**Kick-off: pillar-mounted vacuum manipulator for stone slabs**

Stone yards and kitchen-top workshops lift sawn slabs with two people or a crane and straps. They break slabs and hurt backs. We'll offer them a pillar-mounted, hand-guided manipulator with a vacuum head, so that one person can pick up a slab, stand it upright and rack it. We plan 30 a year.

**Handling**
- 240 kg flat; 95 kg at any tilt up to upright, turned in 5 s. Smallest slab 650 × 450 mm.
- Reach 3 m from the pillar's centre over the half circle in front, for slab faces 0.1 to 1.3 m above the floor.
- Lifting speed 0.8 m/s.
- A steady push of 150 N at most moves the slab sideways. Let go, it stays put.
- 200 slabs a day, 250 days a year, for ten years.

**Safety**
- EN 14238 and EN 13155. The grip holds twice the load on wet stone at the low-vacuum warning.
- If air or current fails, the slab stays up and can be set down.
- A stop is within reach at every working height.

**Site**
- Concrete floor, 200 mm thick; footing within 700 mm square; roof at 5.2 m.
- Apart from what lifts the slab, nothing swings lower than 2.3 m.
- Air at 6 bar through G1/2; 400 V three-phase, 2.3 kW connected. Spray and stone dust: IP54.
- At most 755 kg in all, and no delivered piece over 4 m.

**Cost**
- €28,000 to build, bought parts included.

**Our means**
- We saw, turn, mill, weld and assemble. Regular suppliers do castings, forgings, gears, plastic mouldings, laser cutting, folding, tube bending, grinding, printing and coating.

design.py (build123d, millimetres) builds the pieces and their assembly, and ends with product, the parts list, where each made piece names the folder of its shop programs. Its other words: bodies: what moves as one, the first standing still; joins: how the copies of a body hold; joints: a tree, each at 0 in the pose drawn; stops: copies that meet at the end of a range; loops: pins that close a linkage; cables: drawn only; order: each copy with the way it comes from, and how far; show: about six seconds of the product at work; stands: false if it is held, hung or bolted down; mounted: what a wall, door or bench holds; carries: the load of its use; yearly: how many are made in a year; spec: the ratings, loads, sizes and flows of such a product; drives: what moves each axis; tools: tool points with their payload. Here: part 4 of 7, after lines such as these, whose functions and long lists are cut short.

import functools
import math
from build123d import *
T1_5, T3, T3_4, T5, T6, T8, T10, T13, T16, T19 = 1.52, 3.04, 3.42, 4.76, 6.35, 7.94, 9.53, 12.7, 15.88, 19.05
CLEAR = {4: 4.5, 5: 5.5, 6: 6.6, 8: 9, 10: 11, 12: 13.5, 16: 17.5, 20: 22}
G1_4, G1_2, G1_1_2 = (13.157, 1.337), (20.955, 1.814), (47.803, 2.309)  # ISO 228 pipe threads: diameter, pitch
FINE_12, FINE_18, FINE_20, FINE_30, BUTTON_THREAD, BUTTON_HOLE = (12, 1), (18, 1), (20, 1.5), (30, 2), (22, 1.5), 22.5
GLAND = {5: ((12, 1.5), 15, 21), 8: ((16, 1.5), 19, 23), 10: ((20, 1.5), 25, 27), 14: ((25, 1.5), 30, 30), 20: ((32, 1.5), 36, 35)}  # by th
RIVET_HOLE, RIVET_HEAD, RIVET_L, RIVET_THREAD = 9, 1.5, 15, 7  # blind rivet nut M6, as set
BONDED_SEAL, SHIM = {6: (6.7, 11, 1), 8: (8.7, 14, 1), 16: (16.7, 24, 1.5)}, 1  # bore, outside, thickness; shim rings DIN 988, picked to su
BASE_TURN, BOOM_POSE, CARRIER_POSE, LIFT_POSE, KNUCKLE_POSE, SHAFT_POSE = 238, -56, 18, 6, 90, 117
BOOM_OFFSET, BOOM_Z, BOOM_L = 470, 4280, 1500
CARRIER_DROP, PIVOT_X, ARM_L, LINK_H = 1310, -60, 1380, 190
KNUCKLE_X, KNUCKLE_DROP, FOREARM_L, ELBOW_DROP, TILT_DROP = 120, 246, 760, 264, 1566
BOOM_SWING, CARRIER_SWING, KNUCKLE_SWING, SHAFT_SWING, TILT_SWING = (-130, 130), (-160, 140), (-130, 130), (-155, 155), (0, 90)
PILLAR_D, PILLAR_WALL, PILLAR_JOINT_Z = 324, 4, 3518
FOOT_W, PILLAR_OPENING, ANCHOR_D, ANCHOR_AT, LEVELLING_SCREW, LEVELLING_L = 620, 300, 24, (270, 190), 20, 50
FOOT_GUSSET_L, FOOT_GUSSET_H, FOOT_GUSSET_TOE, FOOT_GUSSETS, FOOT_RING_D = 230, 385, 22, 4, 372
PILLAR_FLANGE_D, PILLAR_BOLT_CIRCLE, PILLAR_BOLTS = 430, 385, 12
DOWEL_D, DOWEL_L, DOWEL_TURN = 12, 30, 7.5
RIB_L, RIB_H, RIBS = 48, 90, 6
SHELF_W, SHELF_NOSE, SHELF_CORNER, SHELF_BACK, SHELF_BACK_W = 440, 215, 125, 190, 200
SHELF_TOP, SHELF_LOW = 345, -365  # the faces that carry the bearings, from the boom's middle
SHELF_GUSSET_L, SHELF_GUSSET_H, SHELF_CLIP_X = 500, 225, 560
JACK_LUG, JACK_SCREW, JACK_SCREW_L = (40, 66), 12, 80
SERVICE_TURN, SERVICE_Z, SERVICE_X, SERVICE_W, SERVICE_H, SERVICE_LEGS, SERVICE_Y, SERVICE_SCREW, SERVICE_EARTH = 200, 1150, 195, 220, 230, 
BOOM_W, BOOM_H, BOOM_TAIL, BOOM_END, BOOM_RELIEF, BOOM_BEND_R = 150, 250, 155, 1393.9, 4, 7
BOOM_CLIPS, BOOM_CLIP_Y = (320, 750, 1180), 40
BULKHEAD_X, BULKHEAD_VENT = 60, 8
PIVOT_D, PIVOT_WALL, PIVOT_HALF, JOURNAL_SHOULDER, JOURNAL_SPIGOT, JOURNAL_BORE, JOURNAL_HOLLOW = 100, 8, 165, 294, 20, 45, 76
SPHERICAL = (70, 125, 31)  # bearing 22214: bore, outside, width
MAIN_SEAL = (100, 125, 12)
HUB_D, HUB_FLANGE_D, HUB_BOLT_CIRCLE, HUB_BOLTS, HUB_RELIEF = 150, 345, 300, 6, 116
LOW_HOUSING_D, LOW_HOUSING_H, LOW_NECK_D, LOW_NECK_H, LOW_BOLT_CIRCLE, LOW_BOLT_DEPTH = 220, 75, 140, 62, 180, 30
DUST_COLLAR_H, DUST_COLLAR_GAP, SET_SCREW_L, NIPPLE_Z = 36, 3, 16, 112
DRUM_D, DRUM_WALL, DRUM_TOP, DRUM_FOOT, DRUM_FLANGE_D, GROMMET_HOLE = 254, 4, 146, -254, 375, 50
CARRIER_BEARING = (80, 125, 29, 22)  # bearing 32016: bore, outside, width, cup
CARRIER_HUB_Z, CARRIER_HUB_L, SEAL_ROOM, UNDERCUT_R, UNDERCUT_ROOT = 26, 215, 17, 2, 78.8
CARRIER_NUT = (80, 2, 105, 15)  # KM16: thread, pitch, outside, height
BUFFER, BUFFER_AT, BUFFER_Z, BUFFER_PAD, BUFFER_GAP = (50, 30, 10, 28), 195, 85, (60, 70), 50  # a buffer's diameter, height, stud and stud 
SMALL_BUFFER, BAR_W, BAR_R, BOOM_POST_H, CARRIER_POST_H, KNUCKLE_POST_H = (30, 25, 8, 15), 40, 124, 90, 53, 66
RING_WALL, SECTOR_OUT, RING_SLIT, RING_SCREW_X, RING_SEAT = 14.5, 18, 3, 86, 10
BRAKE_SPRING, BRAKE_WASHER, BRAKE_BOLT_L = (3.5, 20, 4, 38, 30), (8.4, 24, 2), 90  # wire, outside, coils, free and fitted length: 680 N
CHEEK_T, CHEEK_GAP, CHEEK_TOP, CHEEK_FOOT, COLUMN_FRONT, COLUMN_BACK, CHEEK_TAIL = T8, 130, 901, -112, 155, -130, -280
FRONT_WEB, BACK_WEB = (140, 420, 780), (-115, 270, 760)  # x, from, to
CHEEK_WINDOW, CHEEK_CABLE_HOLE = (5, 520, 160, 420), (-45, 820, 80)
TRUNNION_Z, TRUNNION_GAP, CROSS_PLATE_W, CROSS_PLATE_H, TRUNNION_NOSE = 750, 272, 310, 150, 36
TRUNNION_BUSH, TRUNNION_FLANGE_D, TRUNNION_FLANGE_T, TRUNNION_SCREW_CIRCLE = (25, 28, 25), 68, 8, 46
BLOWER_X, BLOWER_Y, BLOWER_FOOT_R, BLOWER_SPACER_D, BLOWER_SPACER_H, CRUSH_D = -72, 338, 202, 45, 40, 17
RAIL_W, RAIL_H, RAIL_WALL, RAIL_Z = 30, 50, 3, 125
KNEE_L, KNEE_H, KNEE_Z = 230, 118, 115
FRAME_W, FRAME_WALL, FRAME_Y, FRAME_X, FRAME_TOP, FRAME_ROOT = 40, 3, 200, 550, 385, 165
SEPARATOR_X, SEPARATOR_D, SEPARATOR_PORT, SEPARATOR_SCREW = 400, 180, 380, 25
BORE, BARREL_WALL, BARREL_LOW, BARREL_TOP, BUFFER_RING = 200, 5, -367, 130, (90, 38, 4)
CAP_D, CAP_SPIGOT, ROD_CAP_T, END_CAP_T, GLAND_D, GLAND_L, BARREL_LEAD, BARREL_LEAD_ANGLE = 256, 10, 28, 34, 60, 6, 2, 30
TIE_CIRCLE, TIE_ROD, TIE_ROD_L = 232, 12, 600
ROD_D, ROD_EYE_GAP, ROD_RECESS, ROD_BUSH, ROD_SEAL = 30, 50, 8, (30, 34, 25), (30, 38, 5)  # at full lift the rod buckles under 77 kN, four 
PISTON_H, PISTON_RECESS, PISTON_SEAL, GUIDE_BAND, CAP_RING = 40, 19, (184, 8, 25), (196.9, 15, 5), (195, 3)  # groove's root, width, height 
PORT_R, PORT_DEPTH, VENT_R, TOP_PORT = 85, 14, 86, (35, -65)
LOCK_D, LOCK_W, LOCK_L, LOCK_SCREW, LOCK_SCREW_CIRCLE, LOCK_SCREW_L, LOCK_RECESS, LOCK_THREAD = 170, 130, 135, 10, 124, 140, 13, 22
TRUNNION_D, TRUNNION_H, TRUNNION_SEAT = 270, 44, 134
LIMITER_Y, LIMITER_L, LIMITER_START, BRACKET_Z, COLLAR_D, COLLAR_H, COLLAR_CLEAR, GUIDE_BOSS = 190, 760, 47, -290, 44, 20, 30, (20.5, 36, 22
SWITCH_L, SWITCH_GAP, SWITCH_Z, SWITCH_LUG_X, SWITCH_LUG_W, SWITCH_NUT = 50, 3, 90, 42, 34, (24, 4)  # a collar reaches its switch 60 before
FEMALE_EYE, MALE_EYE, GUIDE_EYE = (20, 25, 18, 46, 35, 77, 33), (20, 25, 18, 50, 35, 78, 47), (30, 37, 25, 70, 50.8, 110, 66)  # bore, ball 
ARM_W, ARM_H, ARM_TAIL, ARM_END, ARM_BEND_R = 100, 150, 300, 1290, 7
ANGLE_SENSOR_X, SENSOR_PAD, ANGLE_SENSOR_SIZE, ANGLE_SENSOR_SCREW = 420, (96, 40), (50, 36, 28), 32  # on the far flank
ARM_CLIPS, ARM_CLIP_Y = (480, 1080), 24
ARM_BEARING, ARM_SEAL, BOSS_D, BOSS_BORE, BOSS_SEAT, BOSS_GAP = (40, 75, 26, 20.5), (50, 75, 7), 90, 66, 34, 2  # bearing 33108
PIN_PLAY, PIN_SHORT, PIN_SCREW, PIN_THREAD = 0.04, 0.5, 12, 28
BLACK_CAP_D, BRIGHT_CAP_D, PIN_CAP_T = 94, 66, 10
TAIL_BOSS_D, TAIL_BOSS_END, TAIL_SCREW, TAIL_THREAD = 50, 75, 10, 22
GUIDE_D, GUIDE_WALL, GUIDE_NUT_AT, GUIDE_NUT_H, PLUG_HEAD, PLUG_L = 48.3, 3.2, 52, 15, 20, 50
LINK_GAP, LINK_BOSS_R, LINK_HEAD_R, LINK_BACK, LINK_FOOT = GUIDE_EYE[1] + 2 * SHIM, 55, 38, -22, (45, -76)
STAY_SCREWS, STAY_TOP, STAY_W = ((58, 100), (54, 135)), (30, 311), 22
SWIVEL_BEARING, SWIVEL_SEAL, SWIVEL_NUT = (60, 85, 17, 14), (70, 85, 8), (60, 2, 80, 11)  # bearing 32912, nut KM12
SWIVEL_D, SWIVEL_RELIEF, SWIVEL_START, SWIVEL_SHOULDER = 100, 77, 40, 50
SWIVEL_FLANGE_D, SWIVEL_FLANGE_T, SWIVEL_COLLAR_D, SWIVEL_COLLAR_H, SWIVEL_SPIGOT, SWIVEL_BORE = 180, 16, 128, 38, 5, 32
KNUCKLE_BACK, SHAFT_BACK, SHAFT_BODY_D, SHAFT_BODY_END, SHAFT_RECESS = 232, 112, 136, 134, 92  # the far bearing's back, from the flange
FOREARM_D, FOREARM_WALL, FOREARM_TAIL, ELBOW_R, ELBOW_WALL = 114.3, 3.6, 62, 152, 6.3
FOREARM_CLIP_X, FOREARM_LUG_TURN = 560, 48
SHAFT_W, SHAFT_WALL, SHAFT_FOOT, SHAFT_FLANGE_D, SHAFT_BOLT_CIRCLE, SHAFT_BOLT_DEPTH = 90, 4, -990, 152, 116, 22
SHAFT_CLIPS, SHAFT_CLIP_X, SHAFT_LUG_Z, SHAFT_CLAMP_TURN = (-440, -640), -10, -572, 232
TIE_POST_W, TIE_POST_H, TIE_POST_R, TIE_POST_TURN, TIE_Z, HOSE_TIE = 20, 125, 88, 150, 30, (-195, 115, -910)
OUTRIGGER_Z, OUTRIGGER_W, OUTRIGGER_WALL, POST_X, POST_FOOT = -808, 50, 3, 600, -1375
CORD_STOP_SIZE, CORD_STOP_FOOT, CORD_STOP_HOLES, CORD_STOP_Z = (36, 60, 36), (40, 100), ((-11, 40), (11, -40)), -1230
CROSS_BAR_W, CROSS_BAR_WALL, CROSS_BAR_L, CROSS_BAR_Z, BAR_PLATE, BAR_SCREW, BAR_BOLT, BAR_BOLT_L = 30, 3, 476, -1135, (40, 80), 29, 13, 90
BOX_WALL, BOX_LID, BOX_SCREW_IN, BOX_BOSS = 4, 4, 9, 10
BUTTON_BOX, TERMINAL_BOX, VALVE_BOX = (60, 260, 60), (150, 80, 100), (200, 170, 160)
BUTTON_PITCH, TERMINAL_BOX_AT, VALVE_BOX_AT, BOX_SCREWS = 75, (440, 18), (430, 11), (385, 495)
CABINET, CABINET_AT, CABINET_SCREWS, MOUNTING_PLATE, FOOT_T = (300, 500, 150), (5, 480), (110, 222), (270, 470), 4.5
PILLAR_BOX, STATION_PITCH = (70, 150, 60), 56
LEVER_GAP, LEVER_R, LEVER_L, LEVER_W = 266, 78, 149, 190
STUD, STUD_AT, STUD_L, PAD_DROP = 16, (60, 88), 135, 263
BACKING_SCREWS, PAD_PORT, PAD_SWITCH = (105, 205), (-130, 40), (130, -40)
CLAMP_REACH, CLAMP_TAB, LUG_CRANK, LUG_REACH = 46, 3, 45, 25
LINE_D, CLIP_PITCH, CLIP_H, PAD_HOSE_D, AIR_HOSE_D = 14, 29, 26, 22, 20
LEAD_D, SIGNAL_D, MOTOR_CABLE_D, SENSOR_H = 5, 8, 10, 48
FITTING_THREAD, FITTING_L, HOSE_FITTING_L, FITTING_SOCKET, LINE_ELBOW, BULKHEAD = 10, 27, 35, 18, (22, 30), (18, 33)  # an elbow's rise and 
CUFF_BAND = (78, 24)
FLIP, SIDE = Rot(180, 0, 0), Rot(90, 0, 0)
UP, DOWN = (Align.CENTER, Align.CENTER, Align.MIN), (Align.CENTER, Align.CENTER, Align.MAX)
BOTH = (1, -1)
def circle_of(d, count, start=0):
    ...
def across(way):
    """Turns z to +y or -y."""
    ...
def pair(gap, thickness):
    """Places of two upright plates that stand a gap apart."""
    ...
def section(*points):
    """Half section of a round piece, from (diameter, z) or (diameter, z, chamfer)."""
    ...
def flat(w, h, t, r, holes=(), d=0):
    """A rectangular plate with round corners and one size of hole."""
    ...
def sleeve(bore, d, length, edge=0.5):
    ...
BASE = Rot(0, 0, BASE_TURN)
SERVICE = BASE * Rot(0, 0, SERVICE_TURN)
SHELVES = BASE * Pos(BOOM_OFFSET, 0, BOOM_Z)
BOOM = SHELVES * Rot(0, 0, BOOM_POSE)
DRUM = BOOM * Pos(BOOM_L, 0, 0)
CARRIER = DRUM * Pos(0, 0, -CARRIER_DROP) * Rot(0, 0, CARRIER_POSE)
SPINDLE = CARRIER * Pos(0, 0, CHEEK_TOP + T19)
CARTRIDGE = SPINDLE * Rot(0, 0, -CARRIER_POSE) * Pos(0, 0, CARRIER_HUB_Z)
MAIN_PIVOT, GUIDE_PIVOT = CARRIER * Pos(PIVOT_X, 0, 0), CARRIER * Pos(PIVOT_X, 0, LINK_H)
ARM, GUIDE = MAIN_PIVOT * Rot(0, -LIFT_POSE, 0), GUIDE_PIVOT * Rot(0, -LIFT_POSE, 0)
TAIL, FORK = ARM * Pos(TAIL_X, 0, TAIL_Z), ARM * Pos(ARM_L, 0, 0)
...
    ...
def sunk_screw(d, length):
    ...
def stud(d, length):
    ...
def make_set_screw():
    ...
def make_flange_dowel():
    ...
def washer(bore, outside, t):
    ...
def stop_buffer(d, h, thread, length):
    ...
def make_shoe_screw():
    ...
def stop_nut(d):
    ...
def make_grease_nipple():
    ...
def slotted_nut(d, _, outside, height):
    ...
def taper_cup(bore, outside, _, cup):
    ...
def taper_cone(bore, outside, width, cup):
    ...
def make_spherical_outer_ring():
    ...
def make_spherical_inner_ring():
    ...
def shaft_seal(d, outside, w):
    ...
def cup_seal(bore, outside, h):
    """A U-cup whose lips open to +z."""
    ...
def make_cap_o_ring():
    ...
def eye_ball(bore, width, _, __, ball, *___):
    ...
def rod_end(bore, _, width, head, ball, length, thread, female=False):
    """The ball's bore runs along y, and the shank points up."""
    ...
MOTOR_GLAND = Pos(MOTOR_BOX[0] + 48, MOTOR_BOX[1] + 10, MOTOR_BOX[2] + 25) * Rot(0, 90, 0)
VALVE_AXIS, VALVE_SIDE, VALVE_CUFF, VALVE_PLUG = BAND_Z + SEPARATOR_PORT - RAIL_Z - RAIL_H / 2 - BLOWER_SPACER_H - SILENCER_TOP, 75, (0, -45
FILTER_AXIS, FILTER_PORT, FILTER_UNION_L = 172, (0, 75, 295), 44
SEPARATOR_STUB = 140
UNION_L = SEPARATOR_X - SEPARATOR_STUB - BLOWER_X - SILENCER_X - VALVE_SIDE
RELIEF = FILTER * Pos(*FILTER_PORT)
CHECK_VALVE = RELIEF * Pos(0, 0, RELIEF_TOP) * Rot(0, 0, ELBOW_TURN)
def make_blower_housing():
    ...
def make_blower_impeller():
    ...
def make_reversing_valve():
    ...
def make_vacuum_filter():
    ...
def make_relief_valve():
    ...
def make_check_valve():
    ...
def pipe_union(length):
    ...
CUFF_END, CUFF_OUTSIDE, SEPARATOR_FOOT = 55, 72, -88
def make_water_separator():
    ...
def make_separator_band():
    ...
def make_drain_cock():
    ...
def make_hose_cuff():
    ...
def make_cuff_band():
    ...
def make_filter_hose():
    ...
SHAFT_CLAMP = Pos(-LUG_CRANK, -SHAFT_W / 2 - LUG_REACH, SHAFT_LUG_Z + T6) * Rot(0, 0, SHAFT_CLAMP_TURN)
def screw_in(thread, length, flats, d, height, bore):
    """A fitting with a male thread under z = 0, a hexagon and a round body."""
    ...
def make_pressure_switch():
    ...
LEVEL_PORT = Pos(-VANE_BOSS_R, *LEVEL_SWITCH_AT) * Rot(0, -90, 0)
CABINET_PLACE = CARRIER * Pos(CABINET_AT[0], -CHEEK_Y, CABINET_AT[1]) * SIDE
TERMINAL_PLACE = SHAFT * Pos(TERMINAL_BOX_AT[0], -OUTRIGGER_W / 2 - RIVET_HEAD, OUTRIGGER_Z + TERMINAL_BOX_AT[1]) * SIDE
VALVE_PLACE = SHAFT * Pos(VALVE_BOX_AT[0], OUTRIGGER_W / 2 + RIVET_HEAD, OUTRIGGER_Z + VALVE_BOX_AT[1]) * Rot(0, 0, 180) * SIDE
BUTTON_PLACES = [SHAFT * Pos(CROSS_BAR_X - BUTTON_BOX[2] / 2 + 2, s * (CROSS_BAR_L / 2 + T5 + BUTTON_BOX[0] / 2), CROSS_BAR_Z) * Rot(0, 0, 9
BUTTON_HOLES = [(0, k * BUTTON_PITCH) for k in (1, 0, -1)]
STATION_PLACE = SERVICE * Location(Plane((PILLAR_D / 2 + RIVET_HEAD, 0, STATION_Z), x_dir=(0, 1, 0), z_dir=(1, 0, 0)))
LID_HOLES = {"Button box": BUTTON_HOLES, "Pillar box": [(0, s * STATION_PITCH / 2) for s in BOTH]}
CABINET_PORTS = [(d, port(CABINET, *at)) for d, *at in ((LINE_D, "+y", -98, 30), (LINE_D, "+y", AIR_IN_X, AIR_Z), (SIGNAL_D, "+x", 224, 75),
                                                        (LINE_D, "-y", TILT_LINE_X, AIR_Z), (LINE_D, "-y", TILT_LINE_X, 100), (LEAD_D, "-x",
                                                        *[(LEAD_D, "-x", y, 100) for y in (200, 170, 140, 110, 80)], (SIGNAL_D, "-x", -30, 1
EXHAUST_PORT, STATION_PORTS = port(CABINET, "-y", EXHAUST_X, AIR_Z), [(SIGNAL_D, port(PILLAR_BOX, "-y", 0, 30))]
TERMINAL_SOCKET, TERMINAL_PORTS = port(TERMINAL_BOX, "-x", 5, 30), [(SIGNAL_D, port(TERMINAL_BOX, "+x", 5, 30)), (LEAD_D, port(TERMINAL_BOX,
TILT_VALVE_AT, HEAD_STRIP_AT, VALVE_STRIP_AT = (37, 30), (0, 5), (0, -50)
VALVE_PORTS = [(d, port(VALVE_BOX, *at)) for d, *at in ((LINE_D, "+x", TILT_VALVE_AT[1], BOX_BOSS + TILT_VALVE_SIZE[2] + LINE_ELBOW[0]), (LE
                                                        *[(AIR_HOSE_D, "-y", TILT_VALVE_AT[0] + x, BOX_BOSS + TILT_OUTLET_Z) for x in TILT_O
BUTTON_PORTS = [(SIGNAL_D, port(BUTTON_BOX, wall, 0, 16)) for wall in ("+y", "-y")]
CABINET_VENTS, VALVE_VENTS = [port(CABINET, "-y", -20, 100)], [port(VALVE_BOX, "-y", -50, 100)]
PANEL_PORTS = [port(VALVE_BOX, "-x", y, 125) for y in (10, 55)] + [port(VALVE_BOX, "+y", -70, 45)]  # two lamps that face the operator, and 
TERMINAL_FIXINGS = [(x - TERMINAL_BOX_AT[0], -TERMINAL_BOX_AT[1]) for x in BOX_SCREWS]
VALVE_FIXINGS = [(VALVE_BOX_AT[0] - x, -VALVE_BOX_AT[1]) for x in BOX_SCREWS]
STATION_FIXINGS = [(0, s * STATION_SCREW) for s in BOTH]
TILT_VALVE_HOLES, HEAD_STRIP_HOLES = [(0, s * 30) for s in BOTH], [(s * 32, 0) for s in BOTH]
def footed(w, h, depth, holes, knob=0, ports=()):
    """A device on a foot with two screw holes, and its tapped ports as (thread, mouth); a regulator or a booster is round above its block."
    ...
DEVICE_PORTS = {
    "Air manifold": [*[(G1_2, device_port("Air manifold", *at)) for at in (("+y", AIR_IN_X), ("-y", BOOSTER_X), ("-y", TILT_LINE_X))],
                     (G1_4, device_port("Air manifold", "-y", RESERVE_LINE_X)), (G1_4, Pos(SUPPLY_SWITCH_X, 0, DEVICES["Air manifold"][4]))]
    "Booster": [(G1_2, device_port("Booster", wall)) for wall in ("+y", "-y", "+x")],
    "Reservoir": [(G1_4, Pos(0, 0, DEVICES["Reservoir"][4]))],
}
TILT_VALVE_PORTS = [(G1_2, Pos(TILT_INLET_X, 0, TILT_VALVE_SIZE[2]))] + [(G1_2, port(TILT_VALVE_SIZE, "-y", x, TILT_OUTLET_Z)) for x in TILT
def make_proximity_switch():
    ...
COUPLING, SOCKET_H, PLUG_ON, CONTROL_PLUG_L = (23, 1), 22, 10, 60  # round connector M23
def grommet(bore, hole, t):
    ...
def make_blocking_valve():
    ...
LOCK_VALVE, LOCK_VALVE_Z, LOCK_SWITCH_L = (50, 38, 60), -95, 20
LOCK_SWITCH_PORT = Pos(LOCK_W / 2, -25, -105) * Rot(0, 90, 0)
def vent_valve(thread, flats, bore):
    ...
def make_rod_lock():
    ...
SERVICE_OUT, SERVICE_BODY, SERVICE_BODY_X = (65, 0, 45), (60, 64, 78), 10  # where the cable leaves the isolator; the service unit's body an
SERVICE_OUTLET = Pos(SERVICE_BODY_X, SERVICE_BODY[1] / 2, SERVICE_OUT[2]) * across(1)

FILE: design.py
def make_air_service_unit():
    length, width, depth = SERVICE_BODY
    with BuildPart() as unit:  # x is up the pillar
        add(flat(2 * SERVICE_SCREW + 24, 40, 4, 5, [(s * SERVICE_SCREW, 0) for s in BOTH], CLEAR[6]))
        with Locations((SERVICE_BODY_X, 0, 0)):
            Box(*SERVICE_BODY, align=UP)
            with Locations((0, 0, depth)):  # the gauge looks away from the pillar
                add(revolve(section((0, 0), (50, 0), (50, 24, 1), (45, 24), (45, 21), (0, 21)), Axis.Z, mode=Mode.PRIVATE))
        with Locations(Pos(SERVICE_BODY_X - length / 2, 0, SERVICE_OUT[2]) * Rot(0, -90, 0)):  # filter bowl with its drain
            add(revolve(section((0, 0), (54, 0), (54, 36), (40, 46), (10, 46), (10, 50), (0, 50)), Axis.Z, mode=Mode.PRIVATE))
        with Locations(Pos(SERVICE_BODY_X + length / 2, 0, SERVICE_OUT[2]) * Rot(0, 90, 0)):  # regulator knob
            Cylinder(20, 30, align=UP)
        with Locations(Pos(SERVICE_BODY_X, -width / 2, SERVICE_OUT[2]) * across(-1)):  # inlet G1/2 to ISO 228, with its cock
            Cylinder(14, 16, align=UP)
        with Locations(SERVICE_OUTLET):
            Hole(G1_2[0] / 2, PORT_DEPTH)
    return unit.part


def make_isolator():
    with BuildPart() as switch:
        add(flat(2 * SERVICE_SCREW + 24, 40, 4, 5, [(s * SERVICE_SCREW, 0) for s in BOTH], CLEAR[6]))
        add(flat(2 * SERVICE_OUT[0], 80, 80, 8))
        with Locations((0, 0, 80)):
            Cylinder(28, 8, align=UP)
            Box(56, 12, 28, align=UP)
    return switch.part


# ==== Places
def on(frame, holes, z, turn=Location()):
    return [frame * Pos(x, y, z) * turn for x, y in holes]


def both_sides(frame, y):
    return [frame * across(s) * Pos(0, 0, y) for s in BOTH]


def upright_ribs(frame, r, z, t, count, start):
    return [frame * Rot(0, 0, start + 360 * k / count) * Pos(r, t / 2, z) * SIDE for k in range(count)]


def hanging_ribs(frame, r, z, t, count, start):
    return upright_ribs(frame * Pos(0, 0, z) * FLIP, r, 0, t, count, -start)


def facing(frame, origin, x_dir, z_dir):
    return frame * Location(Plane(origin, x_dir=x_dir, z_dir=z_dir))


def from_pose(swing, pose):
    return [end - pose for end in swing]


TO_X, FROM_X = Rot(0, 90, 0), Rot(0, -90, 0)  # turn z to +x and to -x
BOOM_RANGE, CARRIER_RANGE, KNUCKLE_RANGE = from_pose(BOOM_SWING, BOOM_POSE), from_pose(CARRIER_SWING, CARRIER_POSE), from_pose(KNUCKLE_SWING, KNUCKLE_POSE)
LIFT_RANGE = (-STROKE / 2, STROKE / 2)
PILLAR_HOLES = circle_of(PILLAR_BOLT_CIRCLE, PILLAR_BOLTS)
SERVICE_PLATE = SERVICE * Pos(SERVICE_X, 0, SERVICE_Z) * FROM_X
SERVICE_BRACKET = SERVICE_PLATE * Rot(0, 0, 90)
SERVICE_UNIT, ISOLATOR = [SERVICE_PLATE * Pos(0, s * SERVICE_Y, 0) * FLIP for s in BOTH]
PILLAR = SERVICE * Pos(0, 0, T16)
LOW_HOUSING = SHELVES * Pos(0, 0, SHELF_LOW)
BUFFERS, EARTH_LUGS = [SHELVES * buffer_place(s) for s in BOTH], [SERVICE_BRACKET * Pos(*SERVICE_EARTH) * FLIP * Rot(0, 0, 180), CABINET_PLACE * Pos(*CABINET_EARTH, BOX_WALL + T6) * Rot(0, 0, -90)]
JACKS = [facing(SHELVES * Rot(0, 0, turn), (edge, 0, SHELF_TOP + T16 - JACK_DROP), (0, 1, 0), (1, 0, 0)) for turn, edge in ((0, SHELF_NOSE), (90, SHELF_W / 2))]
JACK_SCREWS = [jack * Pos(0, 0, HUB_FLANGE_D / 2 + JACK_SCREW_L - edge) for jack, edge in zip(JACKS, (SHELF_NOSE, SHELF_W / 2))]
DUST_COLLAR = BOOM * Pos(0, 0, SHELF_LOW + LOW_HOUSING_H + LOW_NECK_H + DUST_COLLAR_GAP) * Rot(0, 0, 90)
DRUM_COVER = DRUM * Pos(0, 0, DRUM_TOP + T6)
STOP_POST = SHAFT_SEAT * Pos(*SWIVEL_POST, SWIVEL_FLANGE_T)
POSTS = [frame * Pos(BAR_R, 0) for frame in (BOOM * Pos(0, 0, BOOM_H / 2) * Rot(0, 0, 180), SPINDLE * Rot(0, 0, 180), KNUCKLE_SEAT)]
STOP_BUFFERS = [place for post, z in zip(POSTS[1:], (CARRIER_BUFFER_Z, KNUCKLE_BUFFER_Z)) for place in both_sides(post * Pos(0, 0, z), BAR_W / 2)[::-1]]
BRAKES = [post * Pos(-BAR_R, 0, height) for post, height in zip(POSTS, (BOOM_POST_H, CARRIER_POST_H, KNUCKLE_POST_H))]
SHOES = [brake * turn for brake in BRAKES for turn in (Location(), Pos(0, 0, T16) * FLIP)]
BRAKE_BOLTS = [brake * Pos(ear_x(d), 0, T16 / 2) * across(1) for brake, d in zip(BRAKES, (HUB_D, HUB_D, SWIVEL_D))]
SPRING_START = SHOE_BACK + BRAKE_WASHER[2]
SPRING_END = SPRING_START + BRAKE_SPRING[4]
SHAFT_RINGS = [SHAFT_SEAT * Rot(0, 0, 180) * Pos(0, 0, RING_Z + k * T19) for k in range(2)]
RING_SCREWS = [ring * Pos(RING_SCREW_X, RING_SEAT, T19 / 2) * across(1) for ring in SHAFT_RINGS]
BOOM_BEARINGS = [Pos(0, 0, s * (JOURNAL_SHOULDER + SPHERICAL[2] / 2)) for s in BOTH]
MAIN_SEALS = [SHELVES * Pos(0, 0, TOP_HUB_Z), LOW_HOUSING * Pos(0, 0, LOW_HOUSING_H + LOW_NECK_H) * FLIP, CARTRIDGE]
CARRIER_BEARINGS = [CARTRIDGE * Pos(0, 0, SEAL_ROOM + CARRIER_BEARING[2]) * FLIP, SPINDLE * Pos(0, 0, CARRIER_BACK - CARRIER_BEARING[2])]
SWIVEL_BEARINGS = [place for frame, back in ((KNUCKLE_SEAT, KNUCKLE_BACK), (SHAFT_SEAT, SHAFT_BACK))
                   for place in (frame * Pos(0, 0, CONE_END) * FLIP, frame * Pos(0, 0, back - SWIVEL_BEARING[2]))]
SWIVEL_NUTS = [KNUCKLE_SEAT * Pos(0, 0, KNUCKLE_BACK + T3 + k * SWIVEL_NUT[3]) for k in range(2)]
BOSS_ENDS = both_sides(ARM, MAIN_BOSS_L / 2) + both_sides(TIP, TIP_BOSS_L / 2)
LARGE_CAPS, SMALL_CAPS = both_sides(MAIN_PIVOT, CHEEK_Y), both_sides(GUIDE_PIVOT, CHEEK_Y) + both_sides(FORK, FORK_Y) + both_sides(TIP_TOP, LINK_Y)
GUIDE_ENDS = [GUIDE * TO_X, GUIDE * Pos(ARM_L, 0, 0) * FROM_X]
TAIL_ENDS = [TAIL * across(1) * Pos(0, 0, TAIL_PIN_END), TAIL * across(-1) * Pos(0, 0, TAIL_BOSS_END)]
RAILS = [facing(CARRIER, (BLOWER_X + s * RAIL_X, CHEEK_Y, RAIL_Z), (0, 1, 0), (s, 0, 0)) for s in BOTH]
KNEES = [facing(CARRIER, (BLOWER_X + s * (RAIL_X - RAIL_W / 2 - T13 / 2) + T13 / 2, CHEEK_Y, KNEE_Z), (0, 1, 0), (-1, 0, 0)) for s in BOTH]
BAND_BAR = CARRIER * Pos(0, FRAME_Y + FRAME_W / 2, BAND_Z) * across(1)
CUFF = SEPARATOR * Pos(SEPARATOR_STUB, 0, SEPARATOR_PORT) * TO_X
ROD_CAP, END_CAP, PISTON = [CYLINDER * Pos(0, 0, z) for z in (BARREL_LOW, BARREL_TOP, PISTON_Z)]
TIE_TOP = (BARREL_TOP + END_CAP_T + BARREL_LOW - ROD_CAP_T + TIE_ROD_L) / 2
TIE_NUTS = [place for holes, z, turn in ((TIE_HOLES, -TRUNNION_H / 2, FLIP), (TIE_HOLES, TRUNNION_H / 2, Location()), (TIE_HOLES[:2], BRACKET_Z + T10, Location()), (TIE_HOLES[:2], BRACKET_Z, FLIP),
                                         (TIE_HOLES, BARREL_TOP + END_CAP_T, Location()), (TIE_HOLES, BARREL_LOW - ROD_CAP_T, FLIP)) for place in on(CYLINDER, holes, z, turn)]
BLOCKING = END_CAP * Pos(-CAP_D / 2, 0, END_CAP_T / 2) * FROM_X
ROD_LOCK = ROD_CAP * Pos(0, 0, -ROD_CAP_T)
CUSHION_VALVE, CUSHION_THROTTLE = on(ROD_LOCK, VENT_HOLES, 0, FLIP * Rot(0, 0, 90))
LOCK_SWITCH = ROD_LOCK * LOCK_SWITCH_PORT
LOWERING_VALVE, PRESSURE_SENSOR = on(END_CAP, TOP_PORTS, END_CAP_T)
COLLARS = [LIMITER * Pos(0, 0, EYE_DROP + BRACKET_Z + T10 / 2) * turn * Pos(0, 0, (STROKE + T10) / 2 + COLLAR_CLEAR) for turn in (FLIP, Location())]
SWITCH_LUGS = [facing(CYLINDER, (SWITCH_LUG_X, LIMITER_Y, BRACKET_Z + T10 / 2 + s * (T10 / 2 + SWITCH_Z)), (0, s, 0), (1, 0, 0)) for s in BOTH]
SWITCHES = [lug * Pos(0, 0, COLLAR_D / 2 + SWITCH_GAP + SWITCH_L - SWITCH_LUG_X) for lug in SWITCH_LUGS]
JAM_NUTS = [EYE * Pos(0, 0, ROD_EYE_GAP) * FLIP, LIMITER * Pos(0, 0, FEMALE_EYE[5])] + [collar * Pos(0, 0, COLLAR_H) for collar in COLLARS]
SENSOR_SEAT = ARM * Pos(ANGLE_SENSOR_X, -ARM_W / 2, 0) * SIDE
ANGLE_SENSOR = SENSOR_SEAT * Pos(0, 0, T8)
STAY = TIP * Pos(0, LINK_Y + T6, 0) * SIDE
FOREARM_LUG = facing(FOREARM * Pos(FOREARM_L - ELBOW_R, 0, -ELBOW_R) * Rot(0, FOREARM_LUG_TURN, 0), (0, 0, ELBOW_R + FOREARM_D / 2), (0, 1, 0), (1, 0, 0))
HOSE_CLAMPS = [STAY * Pos(*STAY_TOP) * Rot(0, 0, 90) * FLIP, FOREARM_LUG * Pos(-LUG_CRANK, LUG_REACH, T6) * Rot(0, 0, 90), SHAFT * SHAFT_CLAMP]
CLIP_SEATS = ([BOOM * Pos(x, BOOM_CLIP_Y, BOOM_H / 2) for x in BOOM_CLIPS] + [ARM * Pos(x, ARM_CLIP_Y, ARM_H / 2) for x in ARM_CLIPS]
              + [FOREARM * Pos(FOREARM_CLIP_X, FOREARM_D / 2, 0) * across(1)] + [facing(SHAFT, (SHAFT_CLIP_X, SHAFT_W / 2, z), (0, 0, -1), (0, 1, 0)) for z in SHAFT_CLIPS])
CLIPS = [BASE * Pos(SHELF_CLIP_X, 0, BOOM_Z + SHELF_TOP + T16)] + [seat * Pos(0, 0, RIVET_HEAD) for seat in CLIP_SEATS]
HANDRAIL_POST, TIE = SHAFT * Pos(POST_X, 0, OUTRIGGER_Z) * TO_X, SHAFT * Rot(0, 0, TIE_POST_TURN)
RIVETS = (CLIP_SEATS + [place for x in BOX_SCREWS for place in both_sides(SHAFT * Pos(x, 0, OUTRIGGER_Z), OUTRIGGER_W / 2)] + [HANDRAIL_POST * seat for seat in POST_CLIP_SEATS]
          + [PILLAR * seat for seat in STATION_SEATS] + [HANDRAIL_POST * seat for seat in CORD_STOP_SEATS])
CABLE_CLIPS = [HANDRAIL_POST * seat * Pos(0, 0, RIVET_HEAD) for seat in POST_CLIP_SEATS]
BAR_NUTS = [HANDRAIL_POST * seat for seat in POST_BOLT_SEATS]
CLAMP_PLATES = [facing(SHAFT, (s * SHAFT_W / 2, 0, OUTRIGGER_Z), (0, 1, 0), (s, 0, 0)) for s in BOTH]
CROSS_BAR = SHAFT * Pos(CROSS_BAR_X, 0, CROSS_BAR_Z)
FLANKS = [HEAD * Rot(0, 0, a) * SIDE for a in (180, 0)]
STUD_NUTS = on(HEAD, STUD_HOLES, T16 - PAD_DROP) + on(HEAD, STUD_HOLES, -LEVER_L - T13, FLIP) + on(HEAD, STUD_HOLES, -LEVER_L)
PAD_NIPPLE, VACUUM_SWITCH = on(PAD_FACE, (PAD_PORT, PAD_SWITCH), T19)
LEVEL_SWITCH = FLANKS[1] * LEVEL_PORT
MOUNTING = CABINET_PLACE * Pos(0, 0, BOX_WALL)
DIN_RAIL = MOUNTING * Pos(0, DIN_Y, T6)
RAIL_PLACES = {name: DIN_RAIL * Pos(x, 0, 0) for name, (x, *_) in RAIL_DEVICES.items()}
DEVICE_PLACES = {name: MOUNTING * Pos(x, y, T6) for name, (x, y, *_) in DEVICES.items()}
HEAD_STRIP, TILT_VALVE, VALVE_STRIP = TERMINAL_PLACE * Pos(*HEAD_STRIP_AT, BOX_BOSS), VALVE_PLACE * Pos(*TILT_VALVE_AT, BOX_BOSS), VALVE_PLACE * Pos(*VALVE_STRIP_AT, BOX_BOSS)
HEAD_SCREWS = on(HEAD_STRIP, HEAD_STRIP_HOLES, FOOT_T) + on(TILT_VALVE, TILT_VALVE_HOLES, FOOT_T) + on(VALVE_STRIP, HEAD_STRIP_HOLES, FOOT_T)
MANIFOLD_IN, TO_BOOSTER, TO_TILT, RESERVE_VALVE, SUPPLY_SWITCH, BOOSTER_IN, BOOSTER_OUT, BOOSTER_EXHAUST, OVERLOAD_VALVE = [DEVICE_PLACES[name] * mouth for name, ports in DEVICE_PORTS.items() for _, mouth in ports]
TILT_INLET, TILT_UP, TILT_DOWN = [TILT_VALVE * mouth for _, mouth in TILT_VALVE_PORTS]
LINE_FITTINGS, HOSE_FITTINGS = [MANIFOLD_IN, TO_BOOSTER, TO_TILT, BOOSTER_IN], [BOOSTER_OUT, TILT_UP, TILT_DOWN]
LINE_ELBOWS, EXHAUST = [BOOSTER_EXHAUST * Rot(0, 0, 90), TILT_INLET, SERVICE_UNIT * SERVICE_OUTLET], CABINET_PLACE * EXHAUST_PORT
BOX_PLACES = [("Cabinet", CABINET_PLACE), ("Terminal box", TERMINAL_PLACE), ("Valve box", VALVE_PLACE)] + [("Button box", place) for place in BUTTON_PLACES] + [("Pillar box", STATION_PLACE)]
BUTTONS = [button for box in BUTTON_PLACES for button in sorted(on(box, BUTTON_HOLES, BUTTON_BOX[2]), key=lambda place: -place.position.Z)]
STATION_BUTTONS = on(STATION_PLACE, LID_HOLES["Pillar box"], PILLAR_BOX[2])
PANEL_DEVICES = [VALVE_PLACE * place for place in PANEL_PORTS]
CONTROL_SOCKET = TERMINAL_PLACE * TERMINAL_SOCKET
CONTROL_PLUG = CONTROL_SOCKET * Pos(0, 0, SOCKET_H - PLUG_ON)
BOX_FIXINGS = on(TERMINAL_PLACE, TERMINAL_FIXINGS, BOX_WALL) + on(VALVE_PLACE, VALVE_FIXINGS, BOX_WALL) + on(STATION_PLACE, STATION_FIXINGS, BOX_WALL) + on(CORD_STOP, CORD_STOP_HOLES, BOX_WALL)

GLANDS = [(body, d, frame * place) for body, frame, ports in (
    ("ground", PILLAR, [(LINE_D, place) for place in PILLAR_GLANDS]), ("carrier", BLOWER, [(MOTOR_CABLE_D, MOTOR_GLAND)]), ("carrier", CABINET_PLACE, CABINET_PORTS),
    ("shaft", TERMINAL_PLACE, TERMINAL_PORTS), ("shaft", VALVE_PLACE, VALVE_PORTS), *[("shaft", box, BUTTON_PORTS) for box in BUTTON_PLACES], ("ground", STATION_PLACE, STATION_PORTS)) for d, place in ports]
GLAND_PLACES = {size: [place for _, d, place in GLANDS if d == size] for size in GLAND}
SILENCERS = [EXHAUST * Pos(0, 0, BULKHEAD[0])] + [CABINET_PLACE * place for place in CABINET_VENTS] + [VALVE_PLACE * place for place in VALVE_VENTS]
TRUNNIONS = both_sides(TRUNNION, TRUNNION_FACE)
WASHER = (10.5, 30, 2.5)  # ISO 7093


if __name__ == "__main__":
    assembly = Compound(children=[
        BASE * make_foot_plate(),  # Foot plate-1
        PILLAR * make_pillar_tube(),  # Pillar tube-1
        *[place * make_foot_gusset() for place in upright_ribs(BASE, PILLAR_D / 2, T16, T8, FOOT_GUSSETS, 45)],  # Foot gusset
        BASE * Pos(0, 0, T16 + FOOT_GUSSET_H) * make_foot_ring(),  # Foot ring-1
        *[place * hex_bolt(LEVELLING_SCREW, LEVELLING_L) for place in on(BASE, LEVELLING_HOLES, LEVELLING_L)],  # Levelling screw
        *[place * nut(LEVELLING_SCREW) for place in on(BASE, LEVELLING_HOLES, T16)],  # Levelling nut
        *[BASE * Pos(0, 0, PILLAR_JOINT_Z - t) * make_pillar_flange() for t in (T16, 0)],  # Pillar flange
        *[place * make_flange_rib() for place in hanging_ribs(BASE, PILLAR_D / 2, PILLAR_JOINT_Z - T16, T10, RIBS, 15) + upright_ribs(BASE, PILLAR_D / 2, PILLAR_JOINT_Z + T16, T10, RIBS, 45)],  # Flange rib
        *[place * hex_bolt(16, 50) for place in on(BASE, PILLAR_HOLES, PILLAR_JOINT_Z + T16)],  # Pillar bolt
        *[place * nut(16) for place in on(BASE, PILLAR_HOLES, PILLAR_JOINT_Z - T16, FLIP)],  # Pillar nut
        *[place * make_flange_dowel() for place in on(BASE, DOWEL_HOLES, PILLAR_JOINT_Z - DOWEL_L / 2)],  # Flange dowel
        BASE * Pos(0, 0, HEAD_START) * make_head_tube(),  # Head tube-1
        BASE * Pos(0, 0, GUSSET_TOE_Z) * make_head_ring(),  # Head ring-1
        BASE * Pos(0, 0, BOOM_Z + SHELF_LOW - T16) * make_lower_shelf(),  # Lower shelf-1
        BASE * Pos(0, 0, BOOM_Z + SHELF_TOP) * make_top_shelf(),  # Top shelf-1
        hanging_ribs(BASE, PILLAR_D / 2, BOOM_Z + SHELF_LOW - T16, T10, 1, 0)[0] * make_shelf_gusset(),  # Shelf gusset-1
        *[BASE * Pos(0, 0, BOOM_Z + SHELF_TOP + T16) * place * make_shelf_rib() for place in pair(PILLAR_D - T6, T6)],  # Shelf rib
        *[place * make_jack_lug() for place in JACKS],  # Jack lug
        *[place * hex_bolt(JACK_SCREW, JACK_SCREW_L) for place in JACK_SCREWS],  # Jack screw
        *[place * Pos(0, 0, T16) * nut(JACK_SCREW) for place in JACKS],  # Jack nut
        SERVICE_BRACKET * make_service_bracket(),  # Service bracket-1
        SERVICE_UNIT * make_air_service_unit(),  # Air service unit-1
        ISOLATOR * make_isolator(),  # Isolator-1
        *[place * socket_screw(6, 10) for place in on(SERVICE_BRACKET, SERVICE_HOLES, -4, FLIP)],  # Service screw
        SHELVES * Pos(0, 0, TOP_HUB_Z) * make_top_hub(),  # Top hub-1
        *[place * make_hub_flange() for place in (SHELVES * Pos(0, 0, TOP_FLANGE_Z), DRUM * Pos(0, 0, DRUM_FOOT - T13))],  # Hub flange
        SHELVES * Pos(0, 0, SHELF_TOP - T1_5) * make_hub_shim(),  # Hub shim-1
        *[place * make_hub_rib() for place in hanging_ribs(SHELVES, HUB_D / 2, TOP_FLANGE_Z, T10, HUB_BOLTS, 30)],  # Hub rib
        *[place * hex_bolt(16, 30) for place in on(SHELVES, HUB_HOLES, TOP_FLANGE_Z, FLIP) + on(DRUM, HUB_HOLES, DRUM_FOOT - T13, FLIP)],  # Hub bolt
        LOW_HOUSING * make_lower_housing(),  # Lower housing-1
        *[place * sunk_screw(16, 40) for place in on(LOW_HOUSING, LOW_HOLES, -T16, FLIP)],  # Housing screw
        LOW_HOUSING * GREASE_PORT * make_grease_nipple(),  # Grease nipple-1
        *[SHELVES * place * make_spherical_outer_ring() for place in BOOM_BEARINGS],  # Boom bearing outer ring
        *[BOOM * place * make_spherical_inner_ring() for place in BOOM_BEARINGS],  # Boom bearing inner ring
        *[place * shaft_seal(*MAIN_SEAL) for place in MAIN_SEALS],  # Main seal
        *[SHELVES * Pos(0, 0, BUFFER_Z + z) * make_buffer_bracket() for z in (BUFFER_GAP / 2, -BUFFER_GAP / 2 - T6)],  # Buffer bracket
        *[place * Pos(0, 0, -T10) * make_buffer_pad() for place in BUFFERS],  # Buffer pad
        *[place * stop_buffer(*BUFFER) for place in BUFFERS],  # Boom buffer
        *[place * Pos(0, 0, -T10) * FLIP * nut(10) for place in BUFFERS],  # Buffer nut
        BASE * Pos(0, 0, BOOM_Z + SHELF_TOP) * grommet(PILLAR_OPENING - 8, PILLAR_OPENING, T16),  # Shelf edge guard-1

        *[BOOM * turn * Pos(0, 0, -BOOM_W / 2) * make_boom_channel() for turn in (SIDE, across(1))],  # Boom channel
        BOOM * Pos(-BOOM_TAIL, 0, 0) * FROM_X * make_boom_end_plate(),  # Boom end plate-1
        BOOM * Pos(BULKHEAD_X, 0, 0) * TO_X * make_boom_bulkhead(),  # Boom bulkhead-1
        BOOM * Pos(0, 0, -PIVOT_HALF) * make_pivot_tube(),  # Pivot tube-1
        *[BOOM * turn * Pos(0, 0, PIVOT_HALF) * make_pivot_journal() for turn in (Location(), FLIP)],  # Pivot journal
        DRUM * Pos(0, 0, DRUM_START) * make_drum_tube(),  # Drum tube-1
        *[DRUM * Pos(0, 0, (s * (BOOM_H - T5) - T6) / 2) * make_drum_diaphragm() for s in BOTH],  # Drum diaphragm
        DRUM * Pos(0, 0, DRUM_TOP) * make_drum_lid(),  # Drum lid-1
        DRUM_COVER * make_drum_cover(),  # Drum cover-1
        *[place * socket_screw(6, 10) for place in on(DRUM_COVER, DRUM_HOLES, T3)],  # Drum screw
        DRUM_COVER * grommet(GROMMET_HOLE - 10, GROMMET_HOLE, T3),  # Grommet-1
        DUST_COLLAR * make_dust_collar(),  # Dust collar-1
        DUST_COLLAR * Pos(PIVOT_D / 2 + SET_SCREW_L, 0, DUST_COLLAR_H / 2) * TO_X * make_set_screw(),  # Set screw-1
        DRUM * Pos(0, 0, DRUM_FOOT) * make_drum_flange(),  # Drum flange-1
        CARTRIDGE * make_carrier_hub(),  # Carrier hub-1
        *[place * make_cartridge_rib() for place in hanging_ribs(DRUM, HUB_D / 2, DRUM_FOOT - T13, T10, HUB_BOLTS, 30)],  # Cartridge rib
        CARTRIDGE * Rot(0, 0, sum(CARRIER_SWING) / 2) * make_carrier_stop_ring(),  # Carrier stop ring-1
        *[place * taper_cup(*CARRIER_BEARING) for place in CARRIER_BEARINGS],  # Carrier bearing cup
        *[place * taper_cone(*CARRIER_BEARING) for place in CARRIER_BEARINGS],  # Carrier bearing cone
        SPINDLE * make_carrier_spindle(),  # Carrier spindle-1
        SPINDLE * Pos(0, 0, CARRIER_SHOULDER + CARRIER_BEARING[2]) * make_carrier_distance_tube(),  # Carrier distance tube-1
        *[SPINDLE * Pos(0, 0, CARRIER_BACK + k * CARRIER_NUT[3]) * Rot(0, 0, 45 * k) * slotted_nut(*CARRIER_NUT) for k in range(2)],  # Carrier nut
        *[place * hex_bolt(16, 40) for place in on(SPINDLE, CARRIER_HOLES, -T19, FLIP)],  # Spindle screw

        POSTS[0] * make_boom_post(),  # Boom post-1
        POSTS[1] * make_carrier_post(),  # Carrier post-1
        POSTS[2] * make_knuckle_post(),  # Knuckle post-1
        *[place * stop_buffer(*SMALL_BUFFER) for place in STOP_BUFFERS],  # Stop buffer
        *[place * make_hub_brake_shoe() for place in SHOES[:4]],  # Hub brake shoe
        *[place * make_knuckle_brake_shoe() for place in SHOES[4:]],  # Knuckle brake shoe
        *[place * make_shoe_screw() for brake in BRAKES for place in on(brake * Pos(BAR_R, 0), SHOE_HOLES, 0)],  # Shoe screw
        *[bolt * Pos(0, 0, -SPRING_START) * FLIP * hex_bolt(8, BRAKE_BOLT_L) for bolt in BRAKE_BOLTS],  # Brake bolt
        *[bolt * Pos(0, 0, z) * washer(*BRAKE_WASHER) for bolt in BRAKE_BOLTS for z in (-SPRING_START, SHOE_BACK, SPRING_END)],  # Brake washer
        *[bolt * Pos(0, 0, SPRING_START) * make_brake_spring() for bolt in BRAKE_BOLTS],  # Brake spring
        *[bolt * Pos(0, 0, SPRING_END + BRAKE_WASHER[2]) * stop_nut(8) for bolt in BRAKE_BOLTS],  # Brake nut

        *[CARRIER * place * make_cheek() for place in pair(CHEEK_GAP, CHEEK_T)],  # Cheek
        CARRIER * pair(CHEEK_GAP, CHEEK_T)[1] * Pos(*CHEEK_CABLE_HOLE[:2]) * grommet(CHEEK_CABLE_HOLE[2] - 8, CHEEK_CABLE_HOLE[2], CHEEK_T),  # Cheek edge guard-1
        CARRIER * Pos(0, 0, CHEEK_TOP) * make_carrier_top_plate(),  # Carrier top plate-1
        CARRIER * Pos(FRONT_WEB[0], 0, sum(FRONT_WEB[1:]) / 2) * TO_X * make_front_web(),  # Front web-1
        CARRIER * Pos(BACK_WEB[0], 0, sum(BACK_WEB[1:]) / 2) * FROM_X * make_back_web(),  # Back web-1
        CARRIER * Pos(CHEEK_TAIL, 0, TRUNNION_Z) * FROM_X * make_cross_plate(),  # Cross plate-1
        *[TRUNNION * place * make_trunnion_arm() for place in pair(TRUNNION_GAP, T13)],  # Trunnion arm
        *[place * make_trunnion_pin() for place in TRUNNIONS],  # Trunnion pin
        *[place * sunk_screw(8, 20) for pin in TRUNNIONS for place in on(pin, TRUNNION_HOLES, TRUNNION_FLANGE_T)],  # Trunnion screw
        *[place * make_side_rail() for place in RAILS],  # Side rail
        facing(CARRIER, (BLOWER_X, RAIL_FRONT, RAIL_Z), (1, 0, 0), (0, 1, 0)) * make_front_rail(),  # Front rail-1
        *[place * make_shelf_knee() for place in KNEES],  # Shelf knee
        CARRIER * Pos(FRAME_START, FRAME_Y, RAIL_Z) * make_frame_bar(),  # Frame bar-1
        CARRIER * Pos(FRAME_X, FRAME_Y, RAIL_Z) * FROM_X * make_frame_post(),  # Frame post-1
        CARRIER * Pos(FRAME_ROOT, FRAME_Y + FRAME_W / 2, RAIL_Z + FRAME_W / 2) * SIDE * make_frame_upright(),  # Frame upright-1
        BAND_BAR * make_band_bar(),  # Band bar-1
        *[place * socket_screw(8, 16) for place in on(BAND_BAR, [(SEPARATOR_X + s * SEPARATOR_SCREW, 0) for s in BOTH], 0, FLIP)],  # Band screw

        *[place * make_blower_spacer() for place in on(BLOWER, BLOWER_FEET, -BLOWER_SPACER_H)],  # Blower spacer
        *[place * washer(*WASHER) for place in on(BLOWER, BLOWER_FEET, -BLOWER_SPACER_H - RAIL_H, FLIP)],  # Blower washer
        *[place * hex_bolt(10, 110) for place in on(BLOWER, BLOWER_FEET, -BLOWER_SPACER_H - RAIL_H - WASHER[2], FLIP)],  # Blower bolt
        BLOWER * make_blower_housing(),  # Blower housing-1
        BLOWER * make_blower_impeller(),  # Blower impeller-1
        VALVE * make_reversing_valve(),  # Reversing valve-1
        FILTER * pipe_union(FILTER_UNION_L),  # Filter union-1
        FILTER * make_vacuum_filter(),  # Vacuum filter-1
        RELIEF * make_relief_valve(),  # Relief valve-1
        CHECK_VALVE * make_check_valve(),  # Check valve-1
        CARRIER * make_filter_hose(),  # Filter hose-1
        VALVE * Pos(VALVE_SIDE, 0, VALVE_AXIS) * TO_X * pipe_union(UNION_L),  # Pipe union-1
        SEPARATOR * make_water_separator(),  # Water separator-1
        SEPARATOR * make_separator_band(),  # Separator band-1
        SEPARATOR * Pos(0, 0, SEPARATOR_FOOT) * make_drain_cock(),  # Drain cock-1
        CUFF * make_hose_cuff(),  # Hose cuff-1
        CUFF * Pos(0, 0, CUFF_END - CUFF_BAND[1] - 4) * make_cuff_band(),  # Cuff band-1

        ROD_CAP * make_cylinder_barrel(),  # Cylinder barrel-1
        ROD_CAP * make_rod_cap(),  # Rod cap-1
        END_CAP * make_end_cap(),  # End cap-1
        *[cap * Pos(0, 0, sum(RING_GROOVE) / 2) * make_cap_o_ring() for cap in (END_CAP * FLIP, ROD_CAP)],  # Cap O-ring
        *[place * sleeve(*ROD_BUSH, 0.3) for place in (ROD_CAP * Pos(0, 0, CAP_SPIGOT - ROD_BUSH[2]), ROD_LOCK * Pos(0, 0, -LOCK_L))],  # Rod bush
        ROD_CAP * Pos(0, 0, 1 - ROD_CAP_T - GLAND_L) * cup_seal(*ROD_SEAL),  # Rod wiper-1
        *[cap * Pos(0, 0, CAP_SPIGOT) * make_buffer_ring() for cap in (END_CAP * FLIP, ROD_CAP)],  # Buffer ring
        BLOCKING * make_blocking_valve(),  # Blocking valve-1
        LOWERING_VALVE * vent_valve(G1_4, 22, 4),  # Lowering valve-1
        PRESSURE_SENSOR * make_pressure_switch(),  # Pressure sensor-1
        CUSHION_VALVE * vent_valve(G1_2, 27, 14),  # Cushion valve-1
        CUSHION_THROTTLE * screw_in(G1_2, 12, 24, 22, 34, 2),  # Cushion throttle-1
        ROD_LOCK * make_rod_lock(),  # Rod lock-1
        LOCK_SWITCH * screw_in(FINE_12, LOCK_SWITCH_L, 17, 12, 25, 0),  # Lock switch-1
        *[place * socket_screw(LOCK_SCREW, LOCK_SCREW_L) for place in on(ROD_LOCK, LOCK_HOLES, LOCK_RECESS - LOCK_L, FLIP)],  # Lock screw
        *[place * stud(TIE_ROD, TIE_ROD_L) for place in on(CYLINDER, TIE_HOLES, TIE_TOP)],  # Tie rod
        *[place * nut(TIE_ROD) for place in TIE_NUTS],  # Tie nut
        CYLINDER * make_trunnion_ring(),  # Trunnion ring-1
        *[place * sleeve(*TRUNNION_BUSH, 0.3) for place in both_sides(CYLINDER, TRUNNION_SEAT - TRUNNION_BUSH[2])],  # Trunnion bush
        CYLINDER * Pos(0, 0, BRACKET_Z) * make_limiter_bracket(),  # Limiter bracket-1
        CYLINDER * Pos(0, LIMITER_Y, BRACKET_Z + T10) * make_guide_boss(),  # Guide boss-1
        *[place * make_switch_lug() for place in SWITCH_LUGS],  # Switch lug
        *[place * make_proximity_switch() for place in SWITCHES],  # Proximity switch
        *[lug * place * nut(FINE_18[0], *SWITCH_NUT) for place in (Pos(0, 0, T6), FLIP) for lug in SWITCH_LUGS],  # Switch nut
        PISTON * make_piston(),  # Piston-1
        PISTON * Pos(0, 0, PISTON_SEAL[2]) * cup_seal(PISTON_SEAL[0], BORE, PISTON_SEAL[1]),  # Piston seal-1
        PISTON * Pos(0, 0, GUIDE_BAND[2]) * sleeve(GUIDE_BAND[0], BORE - 0.1, GUIDE_BAND[1], 0.2),  # Guide band-1
        PISTON * Pos(0, 0, PISTON_H - PISTON_RECESS) * washer(*BONDED_SEAL[16]),  # Piston screw seal-1
        PISTON * Pos(0, 0, PISTON_H - PISTON_RECESS + BONDED_SEAL[16][2]) * socket_screw(16, 40),  # Piston screw-1
        EYE * Pos(0, 0, ROD_EYE_GAP) * make_piston_rod(),  # Piston rod-1
        EYE * rod_end(*MALE_EYE),  # Rod eye-1
        EYE * eye_ball(*MALE_EYE),  # Rod eye ball-1
        LIMITER * rod_end(*FEMALE_EYE, True),  # Limiter eye-1
        LIMITER * eye_ball(*FEMALE_EYE),  # Limiter eye ball-1
        LIMITER * Pos(0, 0, LIMITER_START + LIMITER_L) * stud(FINE_20[0], LIMITER_L),  # Limiter rod-1
        *[place * make_stop_collar() for place in COLLARS],  # Stop collar
        *[place * nut(FINE_20[0], 30, 10) for place in JAM_NUTS],  # Jam nut

        *[ARM * turn * Pos(0, 0, -ARM_W / 2) * make_arm_channel() for turn in (SIDE, across(1))],  # Arm channel
        *[ARM * place * make_arm_doubler() for place in pair(ARM_W - 4 * T5, T5)],  # Arm doubler
        SENSOR_SEAT * make_sensor_pad(),  # Sensor pad-1
        ANGLE_SENSOR * footed(*ANGLE_SENSOR_SIZE, ANGLE_SENSOR_HOLES),  # Angle sensor-1
        *[place * make_arm_end_plate() for place in (ARM * Pos(-ARM_TAIL, 0, 0) * FROM_X, ARM * Pos(ARM_END, 0, 0) * TO_X)],  # Arm end plate
        *[FORK * place * make_fork_plate() for place in pair(ARM_W, T13)],  # Fork plate
        *[ARM * place * make_tail_plate() for place in pair(ARM_W, T13)],  # Tail plate
        *[place * make_tail_boss() for place in both_sides(TAIL, 0)],  # Tail boss
        TAIL * across(1) * make_tail_pin(),  # Tail pin-1
        TAIL * across(1) * Pos(0, 0, TAIL_BOSS_END) * make_tail_sleeve(),  # Tail sleeve-1
        *[place * washer(*WASHER) for place in TAIL_ENDS],  # Tail washer
        *[place * Pos(0, 0, WASHER[2]) * hex_bolt(TAIL_SCREW, 20) for place in TAIL_ENDS],  # Tail screw
        ARM * across(1) * make_main_boss(),  # Main boss-1
        TIP * across(1) * make_tip_boss(),  # Tip boss-1
        *[end * Pos(0, 0, -BOSS_SEAT) * taper_cup(*ARM_BEARING) for end in BOSS_ENDS],  # Arm bearing cup
        *[end * Pos(0, 0, -BOSS_SEAT) * taper_cone(*ARM_BEARING) for end in BOSS_ENDS],  # Arm bearing cone
        *[end * Pos(0, 0, BOSS_GAP - SHIM - SPACER_L) * make_bearing_spacer() for end in BOSS_ENDS],  # Bearing spacer
        *[end * Pos(0, 0, BOSS_GAP - SHIM) * washer(ARM_BEARING[0], 50, SHIM) for end in BOSS_ENDS],  # Arm shim
        *[place * washer(GUIDE_EYE[0], 42, SHIM) for place in both_sides(GUIDE_PIVOT, CHEEK_GAP / 2 - SHIM) + both_sides(TIP_TOP, GUIDE_EYE[1] / 2)],  # Guide shim
        BOSS_ENDS[1] * Pos(0, 0, -BOSS_SEAT) * FLIP * make_main_distance_tube(),  # Main distance tube-1
        BOSS_ENDS[3] * Pos(0, 0, -BOSS_SEAT) * FLIP * make_tip_distance_tube(),  # Tip distance tube-1
        *[end * FLIP * shaft_seal(*ARM_SEAL) for end in BOSS_ENDS],  # Arm seal
        MAIN_PIVOT * across(1) * make_main_pin(),  # Main pin-1
        FORK * across(1) * make_fork_pin(),  # Fork pin-1
        GUIDE_PIVOT * across(1) * make_guide_pin(),  # Guide pin-1
        TIP_TOP * across(1) * make_link_pin(),  # Link pin-1
        *[place * make_large_pin_cap() for place in LARGE_CAPS],  # Large pin cap
        *[place * make_small_pin_cap() for place in SMALL_CAPS],  # Small pin cap
        *[place * Pos(0, 0, PIN_CAP_T) * sunk_screw(PIN_SCREW, 30) for place in LARGE_CAPS + SMALL_CAPS],  # Pin screw
        *[place * make_guide_spacer() for place in both_sides(GUIDE_PIVOT, GUIDE_EYE[1] / 2)],  # Guide spacer
        GUIDE_ENDS[0] * Pos(0, 0, PLUG_AT + PLUG_HEAD) * make_guide_tube(),  # Guide tube-1
        *[end * Pos(0, 0, PLUG_AT) * make_guide_plug() for end in GUIDE_ENDS],  # Guide plug
        *[end * Pos(0, 0, GUIDE_NUT_AT) * nut(FINE_30[0], 46, GUIDE_NUT_H) for end in GUIDE_ENDS],  # Guide nut
        *[end * rod_end(*GUIDE_EYE) for end in GUIDE_ENDS],  # Guide eye
        *[end * eye_ball(*GUIDE_EYE) for end in GUIDE_ENDS],  # Guide eye ball
        *[TIP * place * make_link_plate() for place in pair(LINK_GAP, T13)],  # Link plate
        STAY * make_hose_stay(),  # Hose stay-1
